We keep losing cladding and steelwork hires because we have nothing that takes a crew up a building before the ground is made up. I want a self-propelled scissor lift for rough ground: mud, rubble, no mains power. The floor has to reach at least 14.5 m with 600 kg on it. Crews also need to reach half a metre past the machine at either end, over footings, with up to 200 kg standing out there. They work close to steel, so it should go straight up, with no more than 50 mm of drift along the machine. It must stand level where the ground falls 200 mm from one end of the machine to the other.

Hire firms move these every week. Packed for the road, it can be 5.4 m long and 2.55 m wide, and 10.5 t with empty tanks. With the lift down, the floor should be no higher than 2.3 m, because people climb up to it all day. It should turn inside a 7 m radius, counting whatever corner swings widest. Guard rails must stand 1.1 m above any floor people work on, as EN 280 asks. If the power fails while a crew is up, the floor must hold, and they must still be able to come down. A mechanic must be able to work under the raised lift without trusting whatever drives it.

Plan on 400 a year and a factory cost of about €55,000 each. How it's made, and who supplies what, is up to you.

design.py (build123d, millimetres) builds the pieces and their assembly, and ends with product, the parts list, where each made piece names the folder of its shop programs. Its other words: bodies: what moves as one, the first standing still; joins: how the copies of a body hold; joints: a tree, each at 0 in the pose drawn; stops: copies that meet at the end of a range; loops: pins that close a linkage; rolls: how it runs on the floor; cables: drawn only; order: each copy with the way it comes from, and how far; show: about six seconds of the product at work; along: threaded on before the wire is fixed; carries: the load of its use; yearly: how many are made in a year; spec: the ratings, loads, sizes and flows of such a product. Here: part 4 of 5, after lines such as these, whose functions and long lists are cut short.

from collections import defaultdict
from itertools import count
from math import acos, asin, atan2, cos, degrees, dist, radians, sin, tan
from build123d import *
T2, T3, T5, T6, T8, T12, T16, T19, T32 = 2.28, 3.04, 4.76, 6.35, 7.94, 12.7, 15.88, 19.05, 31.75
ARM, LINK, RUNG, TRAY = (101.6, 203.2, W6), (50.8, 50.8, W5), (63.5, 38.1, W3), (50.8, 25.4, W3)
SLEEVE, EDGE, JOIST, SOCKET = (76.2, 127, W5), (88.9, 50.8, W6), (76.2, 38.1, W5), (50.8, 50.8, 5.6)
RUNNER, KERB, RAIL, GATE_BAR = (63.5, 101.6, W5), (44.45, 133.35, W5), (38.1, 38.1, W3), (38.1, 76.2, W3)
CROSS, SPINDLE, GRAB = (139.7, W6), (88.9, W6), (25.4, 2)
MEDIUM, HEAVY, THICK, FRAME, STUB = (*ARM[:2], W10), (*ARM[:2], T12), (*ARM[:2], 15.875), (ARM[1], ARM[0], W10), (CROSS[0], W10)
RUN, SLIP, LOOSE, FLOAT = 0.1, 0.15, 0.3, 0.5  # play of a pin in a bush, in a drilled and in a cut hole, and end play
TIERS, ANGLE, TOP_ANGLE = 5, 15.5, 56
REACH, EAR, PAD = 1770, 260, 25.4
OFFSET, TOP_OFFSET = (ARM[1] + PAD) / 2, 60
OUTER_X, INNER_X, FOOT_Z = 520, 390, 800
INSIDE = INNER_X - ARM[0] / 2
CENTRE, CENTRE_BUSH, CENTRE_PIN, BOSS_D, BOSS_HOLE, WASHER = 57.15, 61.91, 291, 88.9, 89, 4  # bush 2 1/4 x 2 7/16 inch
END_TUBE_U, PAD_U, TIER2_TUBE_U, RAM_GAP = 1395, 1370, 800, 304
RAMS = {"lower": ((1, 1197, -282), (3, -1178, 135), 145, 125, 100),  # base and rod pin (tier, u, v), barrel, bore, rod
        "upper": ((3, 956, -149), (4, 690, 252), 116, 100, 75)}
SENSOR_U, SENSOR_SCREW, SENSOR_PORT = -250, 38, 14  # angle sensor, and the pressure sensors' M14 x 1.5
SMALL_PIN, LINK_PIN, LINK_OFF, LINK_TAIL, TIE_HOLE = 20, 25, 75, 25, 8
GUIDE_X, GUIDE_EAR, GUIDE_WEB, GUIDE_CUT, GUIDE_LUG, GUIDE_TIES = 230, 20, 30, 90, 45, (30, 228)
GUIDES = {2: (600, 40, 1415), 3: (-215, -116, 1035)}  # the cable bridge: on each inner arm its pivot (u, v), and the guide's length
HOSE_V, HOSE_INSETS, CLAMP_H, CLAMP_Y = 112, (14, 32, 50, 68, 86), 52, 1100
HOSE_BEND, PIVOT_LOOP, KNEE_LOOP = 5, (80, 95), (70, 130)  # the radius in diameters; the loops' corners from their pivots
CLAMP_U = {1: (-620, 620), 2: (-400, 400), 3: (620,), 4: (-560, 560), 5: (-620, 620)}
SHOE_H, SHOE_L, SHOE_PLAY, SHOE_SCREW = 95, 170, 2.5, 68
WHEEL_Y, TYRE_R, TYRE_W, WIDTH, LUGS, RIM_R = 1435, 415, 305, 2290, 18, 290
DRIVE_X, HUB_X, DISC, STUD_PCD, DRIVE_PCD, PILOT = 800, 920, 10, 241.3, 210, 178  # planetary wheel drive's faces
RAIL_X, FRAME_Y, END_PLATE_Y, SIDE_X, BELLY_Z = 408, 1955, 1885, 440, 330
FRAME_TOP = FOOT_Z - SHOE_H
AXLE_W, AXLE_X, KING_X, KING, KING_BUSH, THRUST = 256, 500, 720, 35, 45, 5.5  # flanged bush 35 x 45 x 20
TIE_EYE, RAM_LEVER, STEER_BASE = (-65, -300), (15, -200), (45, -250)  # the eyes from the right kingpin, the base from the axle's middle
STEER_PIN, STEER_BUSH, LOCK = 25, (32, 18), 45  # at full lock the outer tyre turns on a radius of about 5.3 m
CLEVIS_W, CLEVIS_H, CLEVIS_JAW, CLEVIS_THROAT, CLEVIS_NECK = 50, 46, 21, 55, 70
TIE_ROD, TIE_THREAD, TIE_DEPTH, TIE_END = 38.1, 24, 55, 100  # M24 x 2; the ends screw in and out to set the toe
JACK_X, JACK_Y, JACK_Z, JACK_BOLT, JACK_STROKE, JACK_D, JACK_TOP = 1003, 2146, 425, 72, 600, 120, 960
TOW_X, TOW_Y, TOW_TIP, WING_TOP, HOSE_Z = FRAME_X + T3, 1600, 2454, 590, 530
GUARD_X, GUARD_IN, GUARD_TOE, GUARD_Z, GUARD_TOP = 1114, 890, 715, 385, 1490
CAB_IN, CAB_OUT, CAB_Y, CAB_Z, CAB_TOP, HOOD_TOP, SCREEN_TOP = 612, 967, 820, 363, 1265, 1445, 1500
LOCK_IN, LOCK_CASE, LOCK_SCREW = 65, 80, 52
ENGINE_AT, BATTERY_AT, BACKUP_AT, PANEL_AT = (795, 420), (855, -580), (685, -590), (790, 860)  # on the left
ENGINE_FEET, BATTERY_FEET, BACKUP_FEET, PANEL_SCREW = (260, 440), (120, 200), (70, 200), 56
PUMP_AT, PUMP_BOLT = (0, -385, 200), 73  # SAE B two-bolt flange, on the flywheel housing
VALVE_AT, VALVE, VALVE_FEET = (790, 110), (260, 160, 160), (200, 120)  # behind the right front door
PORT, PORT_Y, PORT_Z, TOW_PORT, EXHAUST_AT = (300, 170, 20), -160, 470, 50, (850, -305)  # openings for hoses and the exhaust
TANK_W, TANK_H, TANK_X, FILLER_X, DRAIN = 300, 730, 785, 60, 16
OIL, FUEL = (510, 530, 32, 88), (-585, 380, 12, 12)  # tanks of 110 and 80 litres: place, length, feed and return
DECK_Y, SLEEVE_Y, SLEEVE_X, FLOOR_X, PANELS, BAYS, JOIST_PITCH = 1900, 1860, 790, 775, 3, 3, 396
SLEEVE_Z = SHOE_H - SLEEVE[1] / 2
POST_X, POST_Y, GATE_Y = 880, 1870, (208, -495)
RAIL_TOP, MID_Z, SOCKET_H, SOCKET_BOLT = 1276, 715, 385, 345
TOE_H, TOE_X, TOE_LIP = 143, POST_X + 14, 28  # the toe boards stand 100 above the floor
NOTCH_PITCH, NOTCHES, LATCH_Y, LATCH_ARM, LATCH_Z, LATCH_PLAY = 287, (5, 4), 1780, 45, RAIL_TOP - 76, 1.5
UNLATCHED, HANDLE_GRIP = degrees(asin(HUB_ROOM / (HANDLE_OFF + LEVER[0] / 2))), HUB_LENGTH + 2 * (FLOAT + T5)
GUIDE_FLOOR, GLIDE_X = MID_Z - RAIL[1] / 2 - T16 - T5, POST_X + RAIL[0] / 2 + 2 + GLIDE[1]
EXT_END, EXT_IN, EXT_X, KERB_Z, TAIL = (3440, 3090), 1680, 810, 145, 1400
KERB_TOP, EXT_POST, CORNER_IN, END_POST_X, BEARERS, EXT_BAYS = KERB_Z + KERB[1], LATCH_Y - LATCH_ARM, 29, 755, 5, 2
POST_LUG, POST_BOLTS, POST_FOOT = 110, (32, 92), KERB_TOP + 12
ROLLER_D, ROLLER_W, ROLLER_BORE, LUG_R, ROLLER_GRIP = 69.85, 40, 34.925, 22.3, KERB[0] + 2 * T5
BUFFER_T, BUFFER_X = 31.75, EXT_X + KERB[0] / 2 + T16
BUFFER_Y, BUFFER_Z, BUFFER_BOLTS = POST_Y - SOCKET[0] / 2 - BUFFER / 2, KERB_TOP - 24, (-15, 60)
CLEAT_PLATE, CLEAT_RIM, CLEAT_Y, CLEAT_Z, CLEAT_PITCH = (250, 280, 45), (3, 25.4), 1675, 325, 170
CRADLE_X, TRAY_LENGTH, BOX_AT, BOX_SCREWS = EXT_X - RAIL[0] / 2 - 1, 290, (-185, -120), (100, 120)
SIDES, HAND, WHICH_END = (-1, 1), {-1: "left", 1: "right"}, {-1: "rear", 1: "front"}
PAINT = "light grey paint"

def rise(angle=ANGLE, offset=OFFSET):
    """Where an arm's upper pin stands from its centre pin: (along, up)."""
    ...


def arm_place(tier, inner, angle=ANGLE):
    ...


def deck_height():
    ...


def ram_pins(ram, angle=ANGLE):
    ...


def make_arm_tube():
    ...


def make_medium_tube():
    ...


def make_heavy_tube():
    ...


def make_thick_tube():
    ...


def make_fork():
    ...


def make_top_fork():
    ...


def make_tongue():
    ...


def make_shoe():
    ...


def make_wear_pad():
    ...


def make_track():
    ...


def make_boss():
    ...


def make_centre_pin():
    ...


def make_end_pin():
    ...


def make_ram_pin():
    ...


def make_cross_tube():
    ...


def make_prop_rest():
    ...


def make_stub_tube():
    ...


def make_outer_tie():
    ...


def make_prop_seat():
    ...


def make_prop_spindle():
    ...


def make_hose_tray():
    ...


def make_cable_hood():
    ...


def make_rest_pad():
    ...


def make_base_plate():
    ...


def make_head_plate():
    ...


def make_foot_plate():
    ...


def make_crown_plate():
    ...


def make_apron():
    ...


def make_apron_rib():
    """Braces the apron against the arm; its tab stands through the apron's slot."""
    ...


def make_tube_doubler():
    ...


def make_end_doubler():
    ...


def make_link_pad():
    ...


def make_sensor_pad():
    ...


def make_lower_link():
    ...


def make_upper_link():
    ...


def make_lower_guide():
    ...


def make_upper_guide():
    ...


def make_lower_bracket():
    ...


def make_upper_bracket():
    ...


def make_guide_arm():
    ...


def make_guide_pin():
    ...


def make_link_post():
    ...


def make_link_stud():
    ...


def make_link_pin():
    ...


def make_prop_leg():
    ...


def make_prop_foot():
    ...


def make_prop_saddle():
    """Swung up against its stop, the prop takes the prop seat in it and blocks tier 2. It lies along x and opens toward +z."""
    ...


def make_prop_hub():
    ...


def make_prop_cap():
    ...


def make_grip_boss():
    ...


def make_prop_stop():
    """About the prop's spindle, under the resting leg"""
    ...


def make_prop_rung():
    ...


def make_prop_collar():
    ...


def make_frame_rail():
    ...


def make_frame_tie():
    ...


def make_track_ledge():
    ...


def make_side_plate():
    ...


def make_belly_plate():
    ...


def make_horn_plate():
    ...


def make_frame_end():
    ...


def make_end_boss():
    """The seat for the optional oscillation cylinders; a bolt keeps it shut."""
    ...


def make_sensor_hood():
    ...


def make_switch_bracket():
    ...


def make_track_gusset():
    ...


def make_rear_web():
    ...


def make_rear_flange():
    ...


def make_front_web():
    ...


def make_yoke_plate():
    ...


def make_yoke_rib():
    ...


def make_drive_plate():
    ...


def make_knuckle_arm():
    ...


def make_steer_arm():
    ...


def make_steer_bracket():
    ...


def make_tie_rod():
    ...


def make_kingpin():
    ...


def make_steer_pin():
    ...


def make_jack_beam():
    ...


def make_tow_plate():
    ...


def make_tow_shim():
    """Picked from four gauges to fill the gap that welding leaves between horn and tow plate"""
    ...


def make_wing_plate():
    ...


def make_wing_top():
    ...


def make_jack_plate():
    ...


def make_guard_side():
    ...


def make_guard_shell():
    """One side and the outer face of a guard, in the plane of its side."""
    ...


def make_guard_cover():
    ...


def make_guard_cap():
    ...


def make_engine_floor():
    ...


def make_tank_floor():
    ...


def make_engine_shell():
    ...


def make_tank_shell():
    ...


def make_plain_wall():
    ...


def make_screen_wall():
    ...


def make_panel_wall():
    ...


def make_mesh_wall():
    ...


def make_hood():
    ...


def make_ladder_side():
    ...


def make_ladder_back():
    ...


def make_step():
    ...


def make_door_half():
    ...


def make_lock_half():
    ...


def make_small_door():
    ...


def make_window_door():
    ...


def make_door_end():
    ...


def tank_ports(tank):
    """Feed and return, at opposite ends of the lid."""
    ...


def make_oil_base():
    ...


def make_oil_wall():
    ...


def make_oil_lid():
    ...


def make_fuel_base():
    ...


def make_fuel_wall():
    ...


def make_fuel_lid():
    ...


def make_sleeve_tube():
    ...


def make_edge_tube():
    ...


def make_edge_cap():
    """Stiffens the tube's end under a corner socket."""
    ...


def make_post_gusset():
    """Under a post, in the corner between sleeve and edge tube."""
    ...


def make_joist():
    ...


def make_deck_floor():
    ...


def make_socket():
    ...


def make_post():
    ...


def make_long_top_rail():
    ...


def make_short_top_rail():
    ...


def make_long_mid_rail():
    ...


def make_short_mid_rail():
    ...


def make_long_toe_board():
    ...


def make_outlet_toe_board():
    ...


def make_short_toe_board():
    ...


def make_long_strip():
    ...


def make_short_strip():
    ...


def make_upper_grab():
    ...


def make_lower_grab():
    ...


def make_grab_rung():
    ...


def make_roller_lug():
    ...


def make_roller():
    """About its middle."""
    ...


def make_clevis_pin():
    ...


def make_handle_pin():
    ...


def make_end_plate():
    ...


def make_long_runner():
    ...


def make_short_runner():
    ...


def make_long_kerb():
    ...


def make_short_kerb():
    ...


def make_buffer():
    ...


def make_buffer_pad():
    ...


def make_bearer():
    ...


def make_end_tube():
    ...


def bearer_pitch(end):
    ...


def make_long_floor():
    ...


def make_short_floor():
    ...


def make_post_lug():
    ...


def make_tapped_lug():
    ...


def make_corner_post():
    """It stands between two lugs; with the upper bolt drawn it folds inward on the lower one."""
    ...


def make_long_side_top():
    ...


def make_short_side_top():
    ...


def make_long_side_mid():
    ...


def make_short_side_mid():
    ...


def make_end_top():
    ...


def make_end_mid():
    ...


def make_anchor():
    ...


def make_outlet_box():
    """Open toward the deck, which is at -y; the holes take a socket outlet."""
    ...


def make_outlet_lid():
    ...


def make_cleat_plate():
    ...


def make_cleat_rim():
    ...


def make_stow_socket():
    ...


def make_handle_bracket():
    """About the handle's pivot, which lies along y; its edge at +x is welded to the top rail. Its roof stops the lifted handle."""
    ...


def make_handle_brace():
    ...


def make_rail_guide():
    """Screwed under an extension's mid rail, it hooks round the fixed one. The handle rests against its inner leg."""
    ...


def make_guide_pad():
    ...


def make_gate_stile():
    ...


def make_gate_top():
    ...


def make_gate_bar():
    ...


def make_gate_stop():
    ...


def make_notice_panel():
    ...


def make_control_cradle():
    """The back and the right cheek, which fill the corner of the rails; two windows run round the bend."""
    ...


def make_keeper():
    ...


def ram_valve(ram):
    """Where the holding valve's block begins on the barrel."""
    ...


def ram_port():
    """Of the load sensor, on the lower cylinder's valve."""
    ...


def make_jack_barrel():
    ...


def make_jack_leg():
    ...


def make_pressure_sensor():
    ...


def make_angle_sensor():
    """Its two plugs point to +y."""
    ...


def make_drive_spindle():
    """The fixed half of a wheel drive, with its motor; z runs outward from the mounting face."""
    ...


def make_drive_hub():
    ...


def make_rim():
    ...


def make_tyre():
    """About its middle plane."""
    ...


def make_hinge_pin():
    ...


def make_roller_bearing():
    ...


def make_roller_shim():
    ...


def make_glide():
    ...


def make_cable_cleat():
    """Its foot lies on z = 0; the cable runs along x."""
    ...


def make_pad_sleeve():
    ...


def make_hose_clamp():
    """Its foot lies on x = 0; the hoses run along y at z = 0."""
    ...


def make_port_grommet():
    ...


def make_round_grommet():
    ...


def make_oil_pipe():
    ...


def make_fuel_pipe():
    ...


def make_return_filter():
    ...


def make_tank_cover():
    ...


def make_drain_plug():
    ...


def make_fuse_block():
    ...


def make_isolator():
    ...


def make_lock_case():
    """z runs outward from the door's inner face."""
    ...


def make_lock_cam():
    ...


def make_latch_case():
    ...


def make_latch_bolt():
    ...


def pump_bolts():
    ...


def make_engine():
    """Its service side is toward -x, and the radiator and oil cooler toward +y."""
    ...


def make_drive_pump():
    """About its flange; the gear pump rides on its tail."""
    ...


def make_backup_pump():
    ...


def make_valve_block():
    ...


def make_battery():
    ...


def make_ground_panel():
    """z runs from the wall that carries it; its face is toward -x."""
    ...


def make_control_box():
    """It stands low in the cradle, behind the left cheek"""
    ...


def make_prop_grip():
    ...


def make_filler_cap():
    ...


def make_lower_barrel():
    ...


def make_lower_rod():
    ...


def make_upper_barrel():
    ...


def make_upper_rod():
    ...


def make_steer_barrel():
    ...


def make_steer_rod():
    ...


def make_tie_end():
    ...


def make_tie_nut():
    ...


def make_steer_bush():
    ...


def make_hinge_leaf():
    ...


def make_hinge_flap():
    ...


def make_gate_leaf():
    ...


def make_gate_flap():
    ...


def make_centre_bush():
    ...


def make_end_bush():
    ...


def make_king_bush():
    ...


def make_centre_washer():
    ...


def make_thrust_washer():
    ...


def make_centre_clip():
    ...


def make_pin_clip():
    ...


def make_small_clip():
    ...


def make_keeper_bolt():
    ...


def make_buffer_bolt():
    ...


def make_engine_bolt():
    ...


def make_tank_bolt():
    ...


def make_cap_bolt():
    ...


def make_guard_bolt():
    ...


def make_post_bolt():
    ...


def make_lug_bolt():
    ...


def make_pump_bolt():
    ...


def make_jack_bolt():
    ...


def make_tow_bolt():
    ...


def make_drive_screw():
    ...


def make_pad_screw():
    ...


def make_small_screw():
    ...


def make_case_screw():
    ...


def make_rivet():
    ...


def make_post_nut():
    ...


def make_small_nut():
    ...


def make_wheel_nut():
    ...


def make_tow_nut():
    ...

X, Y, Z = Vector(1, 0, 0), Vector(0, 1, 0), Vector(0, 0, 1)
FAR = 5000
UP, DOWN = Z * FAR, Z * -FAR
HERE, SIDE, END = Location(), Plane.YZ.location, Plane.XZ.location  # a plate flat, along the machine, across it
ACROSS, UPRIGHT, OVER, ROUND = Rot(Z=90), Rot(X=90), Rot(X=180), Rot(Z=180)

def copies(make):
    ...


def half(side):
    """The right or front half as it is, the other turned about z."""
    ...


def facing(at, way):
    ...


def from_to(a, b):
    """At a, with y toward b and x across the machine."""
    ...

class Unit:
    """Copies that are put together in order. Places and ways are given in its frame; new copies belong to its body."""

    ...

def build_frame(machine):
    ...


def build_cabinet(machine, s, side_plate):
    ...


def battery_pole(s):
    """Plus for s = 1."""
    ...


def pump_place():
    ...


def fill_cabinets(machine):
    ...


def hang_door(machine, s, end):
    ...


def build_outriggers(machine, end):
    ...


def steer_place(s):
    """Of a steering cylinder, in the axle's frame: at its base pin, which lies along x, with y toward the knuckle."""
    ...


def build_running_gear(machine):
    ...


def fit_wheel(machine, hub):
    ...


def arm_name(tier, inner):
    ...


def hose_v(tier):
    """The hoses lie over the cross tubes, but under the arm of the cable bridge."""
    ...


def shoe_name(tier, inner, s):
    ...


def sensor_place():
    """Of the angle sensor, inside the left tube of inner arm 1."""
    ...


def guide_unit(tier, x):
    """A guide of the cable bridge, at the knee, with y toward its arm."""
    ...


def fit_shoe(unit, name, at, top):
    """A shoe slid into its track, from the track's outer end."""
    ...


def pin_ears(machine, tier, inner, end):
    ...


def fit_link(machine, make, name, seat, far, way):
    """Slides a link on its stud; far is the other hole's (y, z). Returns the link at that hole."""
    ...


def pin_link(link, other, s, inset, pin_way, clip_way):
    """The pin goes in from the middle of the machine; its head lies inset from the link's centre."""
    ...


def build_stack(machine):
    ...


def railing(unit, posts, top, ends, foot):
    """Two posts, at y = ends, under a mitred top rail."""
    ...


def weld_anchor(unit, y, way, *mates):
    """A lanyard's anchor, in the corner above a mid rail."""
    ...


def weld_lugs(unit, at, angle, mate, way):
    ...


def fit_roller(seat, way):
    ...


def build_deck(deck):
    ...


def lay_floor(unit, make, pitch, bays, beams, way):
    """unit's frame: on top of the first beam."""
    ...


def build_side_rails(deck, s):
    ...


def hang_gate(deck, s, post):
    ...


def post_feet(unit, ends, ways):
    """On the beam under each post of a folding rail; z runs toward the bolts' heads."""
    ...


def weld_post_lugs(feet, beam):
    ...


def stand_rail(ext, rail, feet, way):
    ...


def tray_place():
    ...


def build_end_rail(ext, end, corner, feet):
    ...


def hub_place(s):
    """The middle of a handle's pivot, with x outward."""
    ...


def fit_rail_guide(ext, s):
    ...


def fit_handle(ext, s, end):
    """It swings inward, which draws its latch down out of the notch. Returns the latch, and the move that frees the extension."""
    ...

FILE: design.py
def build_extension(deck, end, strips):
    n = int(end < 0)
    runner, kerb_, floor, top, mid = ((make_long_runner, make_long_kerb, make_long_floor, make_long_side_top, make_long_side_mid),
                                      (make_short_runner, make_short_kerb, make_short_floor, make_short_side_top, make_short_side_mid))[n]
    ext, tip, rollers, feet = deck.aside(half(end), WHICH_END[end] + " extension"), EXT_END[n], [], {}
    corner, first = tip - CORNER_IN, ext.at(Pos(0, EXT_IN + 110, KERB_Z + TRAY[1]))
    nose = ext.put(make_end_plate, Pos(Y=tip + T5 / 2) * END, Y)
    kerbs = [ext.put(kerb_, Pos(s * EXT_X, (tip + EXT_IN) / 2, KERB_Z + KERB[1] / 2), -Y, nose) for s in SIDES]
    bearers = [first.put(make_bearer, Pos(0, k * bearer_pitch(n), -TRAY[1] / 2) * ACROSS, -Z, *kerbs) for k in range(BEARERS)]
    end_feet = post_feet(ext.at(Pos(Y=corner) * ACROSS), (-END_POST_X, END_POST_X), SIDES[::-1])
    weld_post_lugs(end_feet, ext.put(make_end_tube, Pos(0, corner, KERB_TOP - RAIL[1] / 2) * ACROSS, Z, *kerbs))
    for s, kerb_tube in zip(SIDES, kerbs):
        beam = ext.put(runner, Pos(s * SLEEVE_X, (tip + TAIL) / 2, SLEEVE_Z), -Z, nose)
        rollers.append(weld_lugs(ext, Vector(s * SLEEVE_X, TAIL - 40, SHOE_H - SLEEVE[2] - ROLLER_D / 2), -15, beam, -Y))
        rollers.append(weld_lugs(ext, Vector(s * EXT_X, EXT_IN - 40, SHOE_H + ROLLER_D / 2), 30, kerb_tube, -Y))
        ext.put(make_buffer_pad, Pos(s * (BUFFER_X - T16 / 2), BUFFER_Y, BUFFER_Z) * SIDE, X * s, kerb_tube)
        ext.put(make_stow_socket, Pos(s * EXT_X, tip - 150, KERB_TOP + 47.5) * UPRIGHT, Z, kerb_tube)
        feet[s] = post_feet(ext.at(Pos(X=s * EXT_X)), (EXT_POST, corner), SIDES)
        weld_post_lugs(feet[s], kerb_tube)
    for seat in rollers:
        fit_roller(seat, Y * -end * FAR)
    lay_floor(first, floor, bearer_pitch(n), EXT_BAYS, bearers, [Z * 30, Y * -end * FAR])
    build_end_rail(ext, end, corner, end_feet)
    for s in SIDES:
        side = ext.aside(Pos(X=s * EXT_X))
        posts, top_rail = railing(side, [make_corner_post] * 2, top, (EXT_POST, corner), POST_FOOT)
        mid_rail = side.put(mid, Pos(0, (EXT_POST + corner) / 2, MID_Z), X * s, *posts)
        if end > 0:
            weld_anchor(side.at(Pos(Y=corner) * half(s)), 0, -s, posts[1], mid_rail)
        side.put(make_handle_bracket, Pos(X=-s * EXT_X) * hub_place(s), X * -s, top_rail)
        side.put(make_guide_pad, Pos(0, LATCH_Y, GUIDE_FLOOR + T5 + T16 / 2), -Z, mid_rail)
        side.put(make_gate_stop, Pos(s * (END_POST_X - EXT_X) / 2, corner + (RAIL[0] + T5) / 2, 990) * END, Y, posts[1])
        stand_rail(ext, side, feet[s], Z)
    deck.take(ext, Y * end)
    ext, lifted = deck.at(half(end), ext.body), {}
    for s in SIDES:
        ext.put(make_buffer, Pos(s * (BUFFER_X + BUFFER_T / 2), BUFFER_Y, BUFFER_Z) * SIDE, [Y * -450, X * s * end * FAR])
        ext.put_all(make_buffer_bolt, [facing((s * (BUFFER_X + BUFFER_T), BUFFER_Y + y, BUFFER_Z), X * s) for y in BUFFER_BOLTS], X * s)
        fit_rail_guide(ext, s)
        latch, moves = fit_handle(ext, s, end)
        lifted |= moves
    ext.joint("slide", "deck", Y, range=[-NOTCHES[n] * NOTCH_PITCH, 0], after=lifted, holds_by=[latch, strips[end][end]])


def build_platform(machine, studs, inner_stud):
    z = deck_height()
    deck, strips = machine.aside(Pos(Z=z), "deck"), {}
    build_deck(deck)
    for s in SIDES:
        strips[s], post = build_side_rails(deck, s)
        hang_gate(deck, s, post)
    for inner, x, y in (False, OUTER_X, 1), (True, INNER_X, -1):
        for s in SIDES:
            shoe = fit_shoe(deck, shoe_name(TIERS, inner, s), Vector(s * x, y * rise(offset=TOP_OFFSET)[0], 0), True)
            if inner or s > 0:
                shoe.joint("slide", "deck", Y)
                shoe.loop(arm_name(TIERS, inner))
            else:
                shoe.joint("hinge", arm_name(TIERS, inner))
                deck.joint("slide", shoe.body, Y)
    for end in 1, -1:
        build_extension(deck, end, strips)
    links = [fit_link(machine, make_upper_link, HAND[s] + " upper link", studs[s], (0, z), X * s) for s in SIDES]
    links.append(fit_link(machine, make_upper_link, "inner upper link", inner_stud, (0, z), [X * 160, UP]))
    machine.take(deck, Z)
    for inner in False, True:
        pin_ears(machine, TIERS, inner, 1)
    for link, s, drop, out in zip(links, (-1, 1, -1), (320, 320, 420), (-X, X, -Y)):
        duck = [Z * -drop, out * FAR]
        pin_link(link, "deck", s, 1.5 * (LINK[0] + FLOAT), [Z * -110, *duck], [Z * 6, *duck])


def build_machine():
    machine = Unit("chassis")
    sides = build_frame(machine)
    for s in SIDES:
        build_cabinet(machine, s, sides[s])
    fill_cabinets(machine)
    for s in SIDES:
        for end in 1, -1:
            hang_door(machine, s, end)
    hubs = build_running_gear(machine)
    for end in SIDES:
        build_outriggers(machine, end)
    for hub in hubs:
        fit_wheel(machine, hub)
    build_platform(machine, *build_stack(machine))
    return machine


def cable(d, *spots, finish="black rubber"):
    """Straight from spot to spot, and bent at each as widely as its legs allow, up to HOSE_BEND. A tight corner at a port is the hose's elbow fitting."""
    bodies, points = zip(*spots)
    legs = [b - a for a, b in zip(points, points[1:])]
    runs = [0, *[HOSE_BEND * d * tan(radians(a.get_angle(b)) / 2) for a, b in zip(legs, legs[1:])], 0]
    room = [1, *[min(1, (leg.length - 2) / (a + b + 0.1)) for leg, a, b in zip(legs, runs, runs[1:])], 1]
    runs = [max(run * min(room[n:n + 2]), 0 < n < len(legs)) for n, run in enumerate(runs)]
    through = [[bodies[k], points[k] + way * runs[k] * s, way] for n, way in enumerate(leg.normalized() for leg in legs) for k, s in ((n, 1), (n + 1, -1))]
    return {"d": d, "finish": finish, "through": through}


def over_the_bridge(lane, x):
    """From its lane on inner arm 2 through the guides at x to the top of inner arm 3. Each loop runs outside its pin, and unwinds as the stack rises."""
    (u2, v2, length2), (u3, v3, length3), z, (back, out) = GUIDES[2], GUIDES[3], GUIDE_WEB - T3 - 8.5, KNEE_LOOP
    arm2, arm3 = [Unit(arm_name(tier, True), arm_place(tier, True)).spot for tier in GUIDES]
    lower, upper = [guide_unit(tier, x).spot for tier in GUIDES]
    return [arm2(lane, u2 + 110, hose_v(2)), arm2(x, u2 + 90, v2 + 55), lower(0, length2 - 260, -z), lower(0, GUIDE_CUT - 15, -z), lower(0, -back, -out),
            upper(0, -back, out), upper(0, GUIDE_CUT - 15, z), upper(0, length3 - 260, z), arm3(-x, u3 - 90, v3 - 55), arm3(-x, u3 - 90, HOSE_V)]


def up_the_stack(inset, tiers, last, bridge=GUIDE_X):
    """Through the clamps of the right inner arms and over the cable bridge at x = bridge, with a slack loop round each pivot, to u = last on the highest tier."""
    x, far, z, (back, out) = RAIL_X - FRAME[0] / 2 - inset, END_TUBE_U + 50, FRAME_TOP - 28, PIVOT_LOOP
    spots = [("chassis", Vector(x, *at)) for at in ((CLAMP_Y - 400, HOSE_Z), (CLAMP_Y - 100, z), (CLAMP_Y + 100, z), (REACH - 200, z))]
    for tier in range(1, tiers + 1):
        arm, v, x = Unit(arm_name(tier, True), arm_place(tier, True)).spot, hose_v(tier), (INSIDE - inset) * (-1) ** tier
        wide = (-back, -out), (-back, out - 10), (60, 60)  # round the prop's spindle
        loop = [(u - REACH, w - OFFSET) for u, w in {1: [(200, v + OFFSET)], 2: wide}.get(tier, ((-70, -60), (-70, 45), (50, 25)))]
        end = last if tier == tiers else far + 90
        if tier == 2:
            spots += [*[arm(x, *at) for at in [*loop, (-far, v)]], *over_the_bridge(x, bridge)]
        elif tier == 3:  # what comes over the left bridge crosses back behind the end tube
            near = x if bridge > 0 else -x
            spots += [arm(near, 0, v), *([arm(x, end, v)] if bridge > 0 else [arm(near, far + 30, v), arm(0, far + 40, 0), arm(x, far + 30, v), arm(x, end + 60, v)])]
        else:
            spots += [arm(x, *at) for at in [*loop, *[(-far, v)] * (tier > 1), (end, v)]]
    return spots


def along_the_link():
    """From the last clamp of inner arm 5, across its end tube and back along the inner upper link to the middle of the deck."""
    arm, x, lane = Unit(arm_name(TIERS, True), arm_place(TIERS, True)), INSIDE - LINK_OFF - LINK[0] / 2, HOSE_INSETS[0] - 3 - INSIDE
    start, end, u = arm.point(x, REACH / 2, TOP_OFFSET / 2), Vector(-x, 0, deck_height()), END_TUBE_U - CROSS[0] / 2 - 6
    link, z = Unit("inner upper link", from_to(start, end)).spot, LINK[1] / 2 + 6
    return [arm.spot(lane, u, 0), arm.spot(x, u, 0), arm.spot(x, REACH / 2 + 80, TOP_OFFSET / 2 + 60), link(0, 150, z), link(0, dist(start, end) - 150, z)]


def lay_cables():
    """Hoses, wiring and the exhaust"""
    at, small, large = Unit("chassis").spot, iter(GridLocations(19, 19, 14, 3)), iter(GridLocations(38, 38, 7, 2))
    pump, backup = Unit("chassis", pump_place()).spot, Unit("chassis", Pos(-BACKUP_AT[0], BACKUP_AT[1], CAB_Z)).spot
    engine, valves = Unit("chassis", Pos(-ENGINE_AT[0], ENGINE_AT[1], CAB_Z)).spot, Unit("chassis", Pos(*VALVE_AT, CAB_Z)).spot
    panel, wall, lid = at(-PANEL_AT[0], 150 - CAB_Y, PANEL_AT[1] - 150), CAB_IN + 40, CAB_Z + T12 + TANK_H + T3

    def port(d, *xs):
        """A lane of its own through the openings; lines over 16 thick lie above the others."""
        lane = next(large).position + Y * 38 if d > 16 else next(small).position - Y * 45
        return [at(x, PORT_Y + lane.X, PORT_Z + lane.Y) for x in xs]

    def hose(*spots, d=16, to=SIDE_X - 80):
        """From the manifold's rear face, round a bend behind the ladder and through the right openings."""
        lane = port(d, wall, to)
        _, y, z = lane[0][1]
        x = VALVE_AT[0] - 0.7 * (y - PORT_Y) - 20
        return cable(d, at(x, VALVE_AT[1] - VALVE[1] / 2, min(z, CAB_Z + VALVE[2] - 20)), at(x, y, z), *lane, *spots)

    def wire(*spots, d=6, to=80 - SIDE_X):
        """From the ground panel through the left openings."""
        return cable(d, panel, at(-wall, PORT_Y - 200, 640), *port(d, -wall, to), *spots)

    def tank(d, sizes, n, *spots, up=35, to=SIDE_X - 80):
        """From the feed or the return, over the lid, down behind the ladder and through the right openings."""
        x, y, lane = TANK_X + tank_ports(sizes)[n][0], sizes[0] + tank_ports(sizes)[n][1], port(d, to)[0]
        _, down, z = lane[1]
        return cable(d, at(x, y, lid + up), at(x, y, lid + 115), at(x, down, lid + 115), at(x, down, z), lane, *spots)

    def to_pump(x, y, z):
        """Straight through the left openings."""
        return at(40 - SIDE_X, pump(x, y, z)[1].Y, PORT_Z + 35), pump(x, y, z)

    def to_cooler(y, z):
        return at(40 - SIDE_X, y, PORT_Z), at(-wall - 30, y, PORT_Z), at(12 - wall, y, CAB_Z + z), engine(155, 260, z)

    def stud_(s, across):
        return [Unit("chassis", battery_pole(s)).spot(across, 0, z) for z in (40, 90)]

    def past_engine(y, z):
        return engine(155, -430, z), engine(155, y - 60, z), engine(130 if y < 260 else 155, y, z)

    lines = [tank(35, OIL, 0, *to_pump(43, -250, -25)),
             cable(19, pump(50, -285, 0), pump(110, -285, 0), backup(0, 240, 70), backup(0, 170, 70)),  # the backup pump draws from the same inlet
             hose(backup(30, 170, 110), d=12, to=-wall),  # and gives the pilot pressure that lowers the deck
             hose(pump(400, -250, -100), pump(0, -250, -100), pump(0, -250, -50), d=22),  # gear pump
             *[hose(*to_pump(80, y, -30), d=30) for y in (-150, -75)],  # drive loop
             hose(*to_cooler(PORT_Y - 115, 500), d=28), tank(28, OIL, 1, *to_cooler(PORT_Y - 5, 440), up=75),  # return, through the cooler and the filter
             *[tank(10, FUEL, n, *past_engine(-100, 550 + 20 * n), to=-wall) for n in (0, 1)],  # fuel feed and return
             cable(45, engine(-40, -230, 760), *[at(-EXHAUST_AT[0], EXHAUST_AT[1], z) for z in (CAB_Z + 760, BELLY_Z - 30)], finish="stainless steel"),
             *[cable(12, *stud_(s, 82), *past_engine(-180, 390 + 10 * s)) for s in SIDES],  # earth and starter
             *[cable(10, *stud_(s, 82), backup(0, 25 * s - 45, 260), backup(0, 25 * s - 45, 185)) for s in SIDES],  # the backup pump's supply
             cable(6, *stud_(1, 45), panel), cable(6, *stud_(-1, 82), panel),  # the controls' supply
             cable(6, panel, backup(20, -45, 260), backup(20, -45, 185)),  # to the backup pump's contactor
             cable(10, panel, at(-wall, PORT_Y - 200, 690), *past_engine(-200, 600)),  # looms to the engine and the valves
             wire(valves(-90, -110, 280), valves(-90, -35, 280), valves(-90, -35, VALVE[2] + 70), d=10, to=wall)]
    for ram, tiers, insets in ("lower", 1, HOSE_INSETS[3:]), ("upper", 3, HOSE_INSETS[1:3]):
        barrel_, u = Unit(ram + " barrel", from_to(*ram_pins(ram))), RAMS[ram][0][1]
        arm, r, valve = Unit(arm_name(tiers, True), arm_place(tiers, True)), RAMS[ram][2] / 2, ram_valve(ram) + 50
        for n, inset in enumerate(insets):  # feed, and the pilot that opens the holding valve
            aside, z = r + 14, -20 * n
            lines.append(hose(*up_the_stack(inset, tiers, u + 60 + z, GUIDE_X + 10 - 20 * n), arm.spot(-aside, u + 60 + z, HOSE_V),
                              *[barrel_.spot(aside, y, z) for y in (80, 0.7 * valve)], *[barrel_.spot(x, valve + 25 * n, r + 25) for x in (aside, 40)]))
        if ram == "lower":  # one bus lead runs to the angle sensor, and on to the load sensor
            plugs, load, x = arm.at(sensor_place()).spot, barrel_.at(ram_port()).spot, HOSE_INSETS[0] + 5 - INSIDE
            lines += [wire(*up_the_stack(HOSE_INSETS[0] + 5, 1, SENSOR_U - 60), plugs(-12, 70, 16), plugs(-12, 40, 16)),
                      cable(6, plugs(12, 40, 16), plugs(12, 70, 16), arm.spot(x, SENSOR_U + 60, HOSE_V), arm.spot(x, u, HOSE_V),
                            arm.spot(-r - 8, u, HOSE_V), *[barrel_.spot(r + 8, y, 20) for y in (80, 0.7 * valve)],
                            barrel_.spot(r, valve + 170, r + 50), load(0, 0, 110), load(0, 0, 62))]
    for s, n in [(s, n) for s in SIDES for n in (-18, 0, 18)]:  # two lines to each cylinder and motor, and one to each brake
        front, rear, window, d = WHEEL_Y + n, n - WHEEL_Y, WHEEL_Y + STEER_BASE[1] - 28, 16 if n else 10
        motor, bend = s * (DRIVE_X - 180), s * (AXLE_X + 20)
        lines += [hose(at(s * 380, window, 540 + n), at(bend, window, 540 + n), at(bend, window, 400), at(bend, front, 350),
                       (HAND[s] + " knuckle", Vector(motor, front, TYRE_R)), d=d),
                  hose(at(s * 260, rear + 200, 575), at(bend + s * 30, rear, 575), at(bend + s * 30, rear, TYRE_R), at(motor, rear, TYRE_R), d=d)]
        if n:
            cylinder = Unit(HAND[s] + " steer barrel", Pos(0, WHEEL_Y, TYRE_R) * steer_place(s))
            lines.append(hose(at(s * 280, window - 250, PORT_Z), (cylinder.body, cylinder.point(0, 228 + 7 * n, 0) - Y * 32), d=12))
        for end in SIDES:
            top, (inward, over) = JACK_Z + JACK_TOP, (180, 630) if end > 0 else (360, 570)  # at the rear they lie under the frame rail, clear of the stowed apron
            jack = [(inward + n, WHEEL_Y - 200, over), (inward + n, WHEEL_Y + 200, over), (180, END_PLATE_Y, HOSE_Z), (TOW_X - 100, JACK_Y, HOSE_Z),
                    (GUARD_TOE + 60, JACK_Y, HOSE_Z), (JACK_X - 80, JACK_Y, 850)]
            if n:
                lines.append(hose(*[at(s * x, end * y + n / 2, z) for x, y, z in [*jack, (JACK_X - 80, JACK_Y, top - 40), (JACK_X - 40, JACK_Y, top - 40)]]))
            else:  # the lead of the sensor that tells whether the foot bears
                lines.append(wire(*[at(s * x, end * y, z + 12) for x, y, z in [*jack, (JACK_X - 95, JACK_Y, top + 75), (JACK_X, JACK_Y, top + 75), (JACK_X, JACK_Y, top + 50)]]))
    deck, ext = [Unit(body, Pos(Z=deck_height())).spot for body in ("deck", "front extension")]
    box, y, x, gap = Unit("front extension", Pos(Z=deck_height()) * tray_place() * Pos(BOX_AT)), CLEAT_Y - 200, TOE_X - 13, (EXT_X + POST_X) / 2
    tip = box.point(0, 50, 0).Y
    # the control cable is tied to the link and under the joists, and held in two cleats; beyond them, it hangs in a loop as the extension comes in
    return lines + [wire(*up_the_stack(HOSE_INSETS[0] - 3, TIERS, CLAMP_U[TIERS][1] + 60, -GUIDE_X), *along_the_link(),
                         deck(-240, -40, 70), deck(-240, 400, 70), deck(680, 400, 70), deck(680, y, 70), deck(680, y, -45),
                         deck(TOE_X + 40, y, -45), deck(TOE_X + 40, y, CLEAT_Z - 70), deck(x, y + 30, CLEAT_Z), deck(x, CLEAT_Y + 160, CLEAT_Z),
                         deck(gap, CLEAT_Y + 160, MID_Z - 100), ext(gap, tip, MID_Z - 100), ext(gap, tip, RAIL_TOP - 190),
                         box.spot(130, 50, 50), box.spot(75, 50, 50), d=10)]

def threads(male, d, pitch, places, z0, z1):
    return [{"male": male, "d": d, "pitch": pitch, "from": (at * Pos(Z=z0)).position, "to": (at * Pos(Z=z1)).position} for at in places]


def feet_threads(feet):
    return threads(False, 10, 1.5, GridLocations(*feet, 2, 2), 0, 25)


DRIVE, WHEEL = "planetary wheel drive 1:40 with 25 cm3 motor and spring brake, 5200 kg", "foam-filled wheel 33 x 12-20"
LOWER, UPPER = "hydraulic cylinder 125/100 with counterbalance valve", "hydraulic cylinder 100/75 with counterbalance valve"
STEER, JACK = "hydraulic steering cylinder 50/25 with clevis ends", "hydraulic levelling jack 100/80 x 600 with foot and check valve"
WOUND = "self-lubricating filament-wound bush, 160 MPa swinging and 400 MPa at rest, "
DARK, STEEL = "dark grey paint", "zinc steel"
BOUGHT = {
    make_keeper_bolt: "ISO4017 M10x35", make_buffer_bolt: "ISO4017 M10x45", make_engine_bolt: "ISO4017 M10x25", make_tank_bolt: "ISO4017 M10x20",
    make_guard_bolt: "ISO4017 M8x16", make_post_bolt: "ISO4017 M8x65", make_jack_bolt: "ISO4017 M16x40", make_tow_bolt: "ISO4017 M20x70",
    make_drive_screw: "ISO4017 M16x50", make_pad_screw: "ISO4762 M8x20", make_small_screw: "ISO7380 M6x12", make_case_screw: "ISO7380 M6x16",
    make_post_nut: "ISO7040 M8", make_wheel_nut: "ISO4032 M16x1.5", make_tow_nut: "ISO7040 M20", make_tie_nut: "ISO4035 M24x2",
    make_lug_bolt: "ISO4017 M8x55", make_pump_bolt: "ISO4017 M12x35", make_cap_bolt: "ISO4017 M10x60", make_small_nut: "ISO7040 M6",
    make_roller_bearing: "BEARING 6004"}
UNITS = {  # name, material, finish, kilograms, threads
    make_drive_spindle: (DRIVE, "steel", DARK, 38, threads(False, 16, 2, PolarLocations(DRIVE_PCD / 2, 6, 30), 0, 32)),
    make_drive_hub: (DRIVE, "steel", DARK, 27, threads(True, 16, 1.5, PolarLocations(STUD_PCD / 2, 9), HUB_X - DRIVE_X, HUB_X - DRIVE_X + 36)),
    make_rim: (WHEEL, "steel", PAINT, 35, []), make_tyre: (WHEEL, "rubber", "black rubber", 115, []),
    make_lower_barrel: (LOWER, "steel", PAINT, 135, threads(False, SENSOR_PORT, 1.5, [ram_port()], 0, -15)), make_lower_rod: (LOWER, "steel", "chrome", 110, []),
    make_upper_barrel: (UPPER, "steel", PAINT, 65, []), make_upper_rod: (UPPER, "steel", "chrome", 65, []),
    make_steer_barrel: (STEER, "steel", DARK, 5, []), make_steer_rod: (STEER, "steel", "chrome", 2, []),
    make_jack_barrel: (JACK, "steel", DARK, 35, threads(False, 16, 2, GridLocations(2 * JACK_BOLT, 2 * JACK_BOLT, 2, 2), 0, -25)
                       + threads(False, SENSOR_PORT, 1.5, [Pos(Z=JACK_TOP)], 0, -15)),
    make_jack_leg: (JACK, "steel", STEEL, 38, []),
    make_tie_end: ("clevis rod end M24 x 2 for a pin of 25", "steel", STEEL, 1.2, threads(True, TIE_THREAD, 2, [facing((0, CLEVIS_NECK, 0), Y)], 0, TIE_END + 40 - CLEVIS_NECK)),
    make_engine: ("diesel engine 36 kW on rubber feet, with radiator, oil cooler and silencer", "cast iron", DARK, 250,
                  feet_threads(ENGINE_FEET) + threads(False, 12, 1.75, [Pos(PUMP_AT) * at for at in pump_bolts()], 0, -28)),
    make_drive_pump: ("tandem pump SAE B: 46 cm3 drive pump with charge filter, and 18 cm3 gear pump", "cast iron", DARK, 40, []),
    make_backup_pump: ("electric backup pump 12 V 2 kW, 2.5 cm3, with contactor and check valve", "steel", DARK, 12, feet_threads(BACKUP_FEET)),
    make_valve_block: ("hydraulic manifold with flow dividers, solenoid valves 12 V with hand overrides, and reliefs: lift 230, steering 160 bar",
                       "aluminium", "aluminium", 22, feet_threads(VALVE_FEET)),
    make_battery: ("starter battery 12 V 100 Ah in its box", "PP", "black plastic", 26, feet_threads(BATTERY_FEET)),
    # The controller works out height from the arm's angle, and load from angle and pressure. It stops the lift on a slope and at 110 % of the
    # rated load; above 9 m it lifts only on four bearing jacks; with the deck raised it holds the jacks still and lets the machine only creep.
    # Its buzzer warns of slope and overload, and sounds while the deck comes down, which pauses before the arms close.
    make_ground_panel: ("ground control panel 12 V with key switch, emergency stop, backup lowering switch, buzzer, horn, controller and tilt sensor",
                        "ABS", "grey plastic", 4, threads(False, 6, 1, [Pos(Y=s * PANEL_SCREW) for s in SIDES], 0, 16)),
    make_angle_sensor: ("two-channel inclination sensor 12 V, CAN", "aluminium", "black plastic", 0.2, []),
    make_pressure_sensor: ("two-channel pressure sensor 12 V, 400 bar, CAN", "stainless steel", "stainless steel", 0.1, threads(True, SENSOR_PORT, 1.5, [HERE], 0, -12)),
    make_control_box: ("platform control box 12 V with joystick, backup lowering switch and emergency stop", "ABS", "grey plastic", 3,
                       threads(False, 6, 1, GridLocations(*BOX_SCREWS, 2, 2), 0, 16)),
    make_prop_grip: ("machine handle M10", "steel", "black plastic", 0.3, threads(True, 10, 1.5, [HERE], 0, -16)),
    make_filler_cap: ("weld-on filler neck 50 with breather cap and dipstick", "steel", STEEL, 0.5, []),
    make_return_filter: ("weld-in tank-top housing with 10 micron return filter, 100 l/min", "steel", STEEL, 3, []),
    make_tank_cover: ("weld-in clean-out flange 130 with cover", "steel", STEEL, 1.5, []),
    make_drain_plug: ("drain plug DIN 910 M16 x 1.5 with sealing ring", "steel", STEEL, 0.04, threads(True, DRAIN, 1.5, [HERE], 0, -12)),
    make_oil_pipe: ("weld-in dip pipe 32 with strainer and G1 union", "steel", STEEL, 1.1, []),
    make_fuel_pipe: ("weld-in dip pipe 12 with G1/4 union", "steel", STEEL, 0.4, []),
    make_fuse_block: ("battery pole clamp with fuses 275 A and 30 A", "brass", "black plastic", 0.25, []),
    make_isolator: ("battery pole clamp with isolator switch 12 V 300 A", "brass", "black plastic", 0.25, []),
    make_port_grommet: ("edge protector strip 15", "rubber EPDM", "black rubber", 0.06, []),
    make_round_grommet: ("grommet 50", "rubber EPDM", "black rubber", 0.01, []),
    make_hose_clamp: ("weld-on clamp for five hoses 16", "steel", PAINT, 0.3, []),
    make_roller_shim: ("support washer DIN 988 20 x 28 x 2", "steel", STEEL, 0.005, []),
    make_glide: ("polyamide glide 25 x 6 with M8 stud", "PA6", "white plastic", 0.01, threads(True, 8, 1.25, [HERE], 0, -8)),
    make_cable_cleat: ("weld-on clamp for one cable 10", "steel", DARK, 0.1, []),
    make_rivet: ("blind rivet ISO 15979 6.4 x 15", "steel", STEEL, 0.006, []),
    make_pad_sleeve: ("flanged compression limiter M8 x 6", "steel", STEEL, 0.004, []),
    make_hinge_leaf: ("frame leaf of a weld-on hinge 110 x 100", "steel", PAINT, 0.25, []),
    make_hinge_flap: ("door leaf of a weld-on hinge 110 x 100 with stop", "steel", PAINT, 0.2, []),
    make_hinge_pin: ("knurled hinge pin 8 x 110", "steel", STEEL, 0.05, []),
    make_gate_leaf: ("weld-on spring hinge 110 x 72", "steel", PAINT, 0.3, []), make_gate_flap: ("weld-on spring hinge 110 x 72", "steel", PAINT, 0.2, []),
    make_lock_case: ("quarter-turn cabinet lock", "zinc", DARK, 0.5, threads(False, 6, 1, [Pos(Y=s * LOCK_SCREW) for s in SIDES], 0, -12)),
    make_lock_cam: ("quarter-turn cabinet lock", "steel", STEEL, 0.2, []),
    make_latch_case: ("weld-on spring bolt latch", "steel", PAINT, 0.5, []), make_latch_bolt: ("weld-on spring bolt latch", "steel", STEEL, 0.2, []),
    make_keeper: ("pin keeper 12 x 90", "steel", STEEL, 0.11, []), make_centre_washer: ("shim washer 58 x 90 x 4", "steel", STEEL, 0.12, []),
    make_centre_bush: (WOUND + "2 1/4 x 2 7/16 x 2 1/2 inch", "glass-fibre epoxy", "black plastic", 0.06, []),
    make_end_bush: (WOUND + "45 x 50 x 44", "glass-fibre epoxy", "black plastic", 0.03, []),
    make_thrust_washer: ("bronze thrust washer 58 x 89 x 2", "bronze", "bronze", 0.06, []),
    make_steer_bush: ("graphite-plugged bronze bush 25 x 32 x 18", "bronze", "bronze", 0.05, []),
    make_king_bush: ("graphite-plugged flanged bronze bush 35 x 45 x 20", "bronze", "bronze", 0.15, [])}
CLIPS = {make_centre_clip: round(CENTRE), make_pin_clip: STEER_PIN, make_small_clip: SMALL_PIN}
MATERIALS = {  # the other made pieces are painted S355
    ("cast steel", PAINT): [make_fork, make_top_fork, make_tongue, make_shoe],  # G20Mn5, normalised at the foundry
    ("alloy steel 42CrMo4", "chrome"): [make_centre_pin, make_end_pin, make_ram_pin, make_kingpin],
    ("alloy steel 42CrMo4", STEEL): [make_steer_pin, make_link_pin, make_clevis_pin, make_handle_pin, make_guide_pin],
    ("structural steel S355", STEEL): [make_tow_shim, make_roller],
    ("acetal (POM)", "white plastic"): [make_wear_pad],
    ("aluminium 5052-H32", "aluminium"): [make_deck_floor, make_long_floor, make_short_floor],
    ("mild steel S235", PAINT): [make_track, make_guard_shell, make_guard_side, make_guard_cover, make_guard_cap, make_engine_shell, make_tank_shell,
                                 make_hood, make_step, make_door_half, make_lock_half, make_small_door, make_window_door, make_oil_wall, make_fuel_wall,
                                 make_control_cradle, make_upper_grab, make_lower_grab, make_handle_brace, make_cable_hood, make_lower_guide,
                                 make_upper_guide, make_lower_bracket, make_upper_bracket, make_prop_saddle, make_sensor_hood, make_switch_bracket,
                                 make_long_toe_board, make_outlet_toe_board, make_short_toe_board, make_outlet_box, make_cleat_rim,
                                 make_handle_bracket, make_rail_guide]}


def entry(make):
    if make in BOUGHT:
        return {"bought": BOUGHT[make]}
    if make in CLIPS:
        return {"bought": f"circlip DIN 471 {CLIPS[make]}", "material": "spring steel", "finish": "blackened steel", "flexible": True}
    if make in UNITS:
        name, material, finish, kg, tapped = UNITS[make]
        return {"bought": name, "material": material, "finish": finish, "grams": 1000 * kg, "threads": tapped}
    material, finish = next((key for key, makes in MATERIALS.items() if make in makes), ("structural steel S355", PAINT))
    return {"folder": make.__name__[5:], "material": material, "finish": finish}


def push_in(end, lift):
    handles = [f"{hand} {WHICH_END[end]} handle" for hand in HAND.values()]
    return [{"move": dict.fromkeys(handles, UNLATCHED), "seconds": 0.3},
            {"move": {WHICH_END[end] + " extension": -NOTCHES[end < 0] * NOTCH_PITCH, "lift": lift}, "seconds": 0.8},
            {"move": dict.fromkeys(handles, 0), "seconds": 0.3}]


machine = build_machine()
CORNERS = [f"{hand} {end}" for hand in HAND.values() for end in WHICH_END.values()]

if __name__ == "__main__":
    assembly = Compound(children=[
        *copies(make_belly_plate),  # Belly plate
        *copies(make_side_plate),  # Side plate
        *copies(make_yoke_plate),  # Yoke plate
        *copies(make_front_web),  # Front web
        *copies(make_steer_bracket),  # Steer bracket
        *copies(make_rear_flange),  # Rear flange
        *copies(make_rear_web),  # Rear web
        *copies(make_drive_plate),  # Drive plate
        *copies(make_horn_plate),  # Horn plate
        *copies(make_frame_rail),  # Frame rail
        *copies(make_yoke_rib),  # Yoke rib
        *copies(make_frame_tie),  # Frame tie
        *copies(make_frame_end),  # Frame end
        *copies(make_end_boss),  # End boss
        *copies(make_tow_bolt),  # Tow bolt
        *copies(make_tow_nut),  # Tow nut
        *copies(make_sensor_hood),  # Sensor hood
        *copies(make_switch_bracket),  # Switch bracket
        *copies(make_track_ledge),  # Track ledge
        *copies(make_track),  # Track
        *copies(make_track_gusset),  # Track gusset
        *copies(make_link_post),  # Link post
        *copies(make_hose_clamp),  # Hose clamp
        *copies(make_engine_floor),  # Engine floor
        *copies(make_engine_shell),  # Engine shell
        *copies(make_screen_wall),  # Screen wall
        *copies(make_panel_wall),  # Panel wall
        *copies(make_ladder_back),  # Ladder back
        *copies(make_ladder_side),  # Ladder side
        *copies(make_step),  # Step
        *copies(make_hood),  # Hood
        *copies(make_hinge_leaf),  # Hinge leaf
        *copies(make_tank_floor),  # Tank floor
        *copies(make_tank_shell),  # Tank shell
        *copies(make_plain_wall),  # Plain wall
        *copies(make_mesh_wall),  # Mesh wall
        *copies(make_port_grommet),  # Port grommet
        *copies(make_engine),  # Engine
        *copies(make_engine_bolt),  # Engine bolt
        *copies(make_drive_pump),  # Drive pump
        *copies(make_pump_bolt),  # Pump bolt
        *copies(make_backup_pump),  # Backup pump
        *copies(make_battery),  # Battery
        *copies(make_valve_block),  # Valve block
        *copies(make_isolator),  # Isolator
        *copies(make_fuse_block),  # Fuse block
        *copies(make_ground_panel),  # Ground panel
        *copies(make_case_screw),  # Case screw
        *copies(make_oil_base),  # Oil base
        *copies(make_oil_wall),  # Oil wall
        *copies(make_oil_lid),  # Oil lid
        *copies(make_filler_cap),  # Filler cap
        *copies(make_oil_pipe),  # Oil pipe
        *copies(make_return_filter),  # Return filter
        *copies(make_tank_cover),  # Tank cover
        *copies(make_tank_bolt),  # Tank bolt
        *copies(make_drain_plug),  # Drain plug
        *copies(make_fuel_base),  # Fuel base
        *copies(make_fuel_wall),  # Fuel wall
        *copies(make_fuel_lid),  # Fuel lid
        *copies(make_fuel_pipe),  # Fuel pipe
        *copies(make_door_end),  # Door end
        *copies(make_door_half),  # Door half
        *copies(make_lock_half),  # Lock half
        *copies(make_hinge_flap),  # Hinge flap
        *copies(make_lock_case),  # Lock case
        *copies(make_lock_cam),  # Lock cam
        *copies(make_small_screw),  # Small screw
        *copies(make_hinge_pin),  # Hinge pin
        *copies(make_window_door),  # Window door
        *copies(make_small_door),  # Small door
        *copies(make_drive_spindle),  # Drive spindle
        *copies(make_drive_hub),  # Drive hub
        *copies(make_drive_screw),  # Drive screw
        *copies(make_steer_bush),  # Steer bush
        *copies(make_steer_barrel),  # Steer barrel
        *copies(make_steer_rod),  # Steer rod
        *copies(make_steer_pin),  # Steer pin
        *copies(make_pin_clip),  # Pin clip
        *copies(make_knuckle_arm),  # Knuckle arm
        *copies(make_steer_arm),  # Steer arm
        *copies(make_king_bush),  # King bush
        *copies(make_kingpin),  # Kingpin
        *copies(make_keeper),  # Keeper
        *copies(make_keeper_bolt),  # Keeper bolt
        *copies(make_tie_rod),  # Tie rod
        *copies(make_tie_end),  # Tie end
        *copies(make_tie_nut),  # Tie nut
        *copies(make_jack_beam),  # Jack beam
        *copies(make_tow_plate),  # Tow plate
        *copies(make_wing_plate),  # Wing plate
        *copies(make_wing_top),  # Wing top
        *copies(make_jack_plate),  # Jack plate
        *copies(make_round_grommet),  # Round grommet
        *copies(make_jack_barrel),  # Jack barrel
        *copies(make_jack_leg),  # Jack leg
        *copies(make_jack_bolt),  # Jack bolt
        *copies(make_pressure_sensor),  # Pressure sensor
        *copies(make_guard_shell),  # Guard shell
        *copies(make_guard_side),  # Guard side
        *copies(make_guard_cover),  # Guard cover
        *copies(make_guard_cap),  # Guard cap
        *copies(make_guard_bolt),  # Guard bolt
        *copies(make_tow_shim),  # Tow shim
        *copies(make_rim),  # Rim
        *copies(make_tyre),  # Tyre
        *copies(make_wheel_nut),  # Wheel nut
        *copies(make_shoe),  # Shoe
        *copies(make_end_bush),  # End bush
        *copies(make_wear_pad),  # Wear pad
        *copies(make_pad_sleeve),  # Pad sleeve
        *copies(make_pad_screw),  # Pad screw
        *copies(make_arm_tube),  # Arm tube
        *copies(make_fork),  # Fork
        *copies(make_boss),  # Boss
        *copies(make_rest_pad),  # Rest pad
        *copies(make_outer_tie),  # Outer tie
        *copies(make_centre_bush),  # Centre bush
        *copies(make_end_pin),  # End pin
        *copies(make_heavy_tube),  # Heavy tube
        *copies(make_link_pad),  # Link pad
        *copies(make_link_stud),  # Link stud
        *copies(make_sensor_pad),  # Sensor pad
        *copies(make_cross_tube),  # Cross tube
        *copies(make_apron),  # Apron
        *copies(make_apron_rib),  # Apron rib
        *copies(make_prop_spindle),  # Prop spindle
        *copies(make_prop_collar),  # Prop collar
        *copies(make_base_plate),  # Base plate
        *copies(make_stub_tube),  # Stub tube
        *copies(make_angle_sensor),  # Angle sensor
        *copies(make_thrust_washer),  # Thrust washer
        *copies(make_centre_pin),  # Centre pin
        *copies(make_centre_washer),  # Centre washer
        *copies(make_centre_clip),  # Centre clip
        *copies(make_lower_link),  # Lower link
        *copies(make_link_pin),  # Link pin
        *copies(make_tongue),  # Tongue
        *copies(make_end_doubler),  # End doubler
        *copies(make_prop_seat),  # Prop seat
        *copies(make_thick_tube),  # Thick tube
        *copies(make_guide_arm),  # Guide arm
        *copies(make_lower_bracket),  # Lower bracket
        *copies(make_prop_rest),  # Prop rest
        *copies(make_prop_stop),  # Prop stop
        *copies(make_lower_guide),  # Lower guide
        *copies(make_guide_pin),  # Guide pin
        *copies(make_small_clip),  # Small clip
        *copies(make_prop_foot),  # Prop foot
        *copies(make_prop_leg),  # Prop leg
        *copies(make_prop_rung),  # Prop rung
        *copies(make_prop_saddle),  # Prop saddle
        *copies(make_prop_hub),  # Prop hub
        *copies(make_grip_boss),  # Grip boss
        *copies(make_prop_grip),  # Prop grip
        *copies(make_prop_cap),  # Prop cap
        *copies(make_cap_bolt),  # Cap bolt
        *copies(make_hose_tray),  # Hose tray
        *copies(make_upper_bracket),  # Upper bracket

        *copies(make_head_plate),  # Head plate
        *copies(make_foot_plate),  # Foot plate
        *copies(make_upper_guide),  # Upper guide
        *copies(make_lower_barrel),  # Lower barrel
        *copies(make_lower_rod),  # Lower rod
        *copies(make_ram_pin),  # Ram pin
        *copies(make_medium_tube),  # Medium tube
        *copies(make_tube_doubler),  # Tube doubler
        *copies(make_cable_hood),  # Cable hood
        *copies(make_crown_plate),  # Crown plate
        *copies(make_upper_barrel),  # Upper barrel
        *copies(make_upper_rod),  # Upper rod
        *copies(make_top_fork),  # Top fork
        *copies(make_sleeve_tube),  # Sleeve tube
        *copies(make_joist),  # Joist
        *copies(make_edge_tube),  # Edge tube
        *copies(make_post_gusset),  # Post gusset
        *copies(make_edge_cap),  # Edge cap
        *copies(make_socket),  # Socket
        *copies(make_long_toe_board),  # Long toe board
        *copies(make_grab_rung),  # Grab rung
        *copies(make_lower_grab),  # Lower grab
        *copies(make_roller_lug),  # Roller lug
        *copies(make_short_toe_board),  # Short toe board
        *copies(make_outlet_toe_board),  # Outlet toe board
        *copies(make_outlet_box),  # Outlet box
        *copies(make_outlet_lid),  # Outlet lid
        *copies(make_cleat_plate),  # Cleat plate
        *copies(make_cleat_rim),  # Cleat rim
        *copies(make_cable_cleat),  # Cable cleat
        *copies(make_roller),  # Roller
        *copies(make_roller_bearing),  # Roller bearing
        *copies(make_roller_shim),  # Roller shim
        *copies(make_clevis_pin),  # Clevis pin
        *copies(make_deck_floor),  # Deck floor
        *copies(make_rivet),  # Rivet
        *copies(make_post),  # Post
        *copies(make_long_top_rail),  # Long top rail
        *copies(make_long_mid_rail),  # Long mid rail
        *copies(make_anchor),  # Anchor
        *copies(make_long_strip),  # Long strip
        *copies(make_upper_grab),  # Upper grab
        *copies(make_post_bolt),  # Post bolt
        *copies(make_post_nut),  # Post nut
        *copies(make_short_top_rail),  # Short top rail
        *copies(make_short_mid_rail),  # Short mid rail
        *copies(make_short_strip),  # Short strip
        *copies(make_gate_stile),  # Gate stile
        *copies(make_gate_top),  # Gate top
        *copies(make_gate_bar),  # Gate bar
        *copies(make_gate_stop),  # Gate stop
        *copies(make_gate_flap),  # Gate flap
        *copies(make_gate_leaf),  # Gate leaf
        *copies(make_latch_case),  # Latch case
        *copies(make_latch_bolt),  # Latch bolt
        *copies(make_end_plate),  # End plate
        *copies(make_long_kerb),  # Long kerb
        *copies(make_bearer),  # Bearer
        *copies(make_end_tube),  # End tube
        *copies(make_post_lug),  # Post lug
        *copies(make_tapped_lug),  # Tapped lug
        *copies(make_long_runner),  # Long runner
        *copies(make_buffer_pad),  # Buffer pad
        *copies(make_stow_socket),  # Stow socket
        *copies(make_long_floor),  # Long floor
        *copies(make_corner_post),  # Corner post
        *copies(make_end_top),  # End top
        *copies(make_end_mid),  # End mid
        *copies(make_notice_panel),  # Notice panel
        *copies(make_control_cradle),  # Control cradle
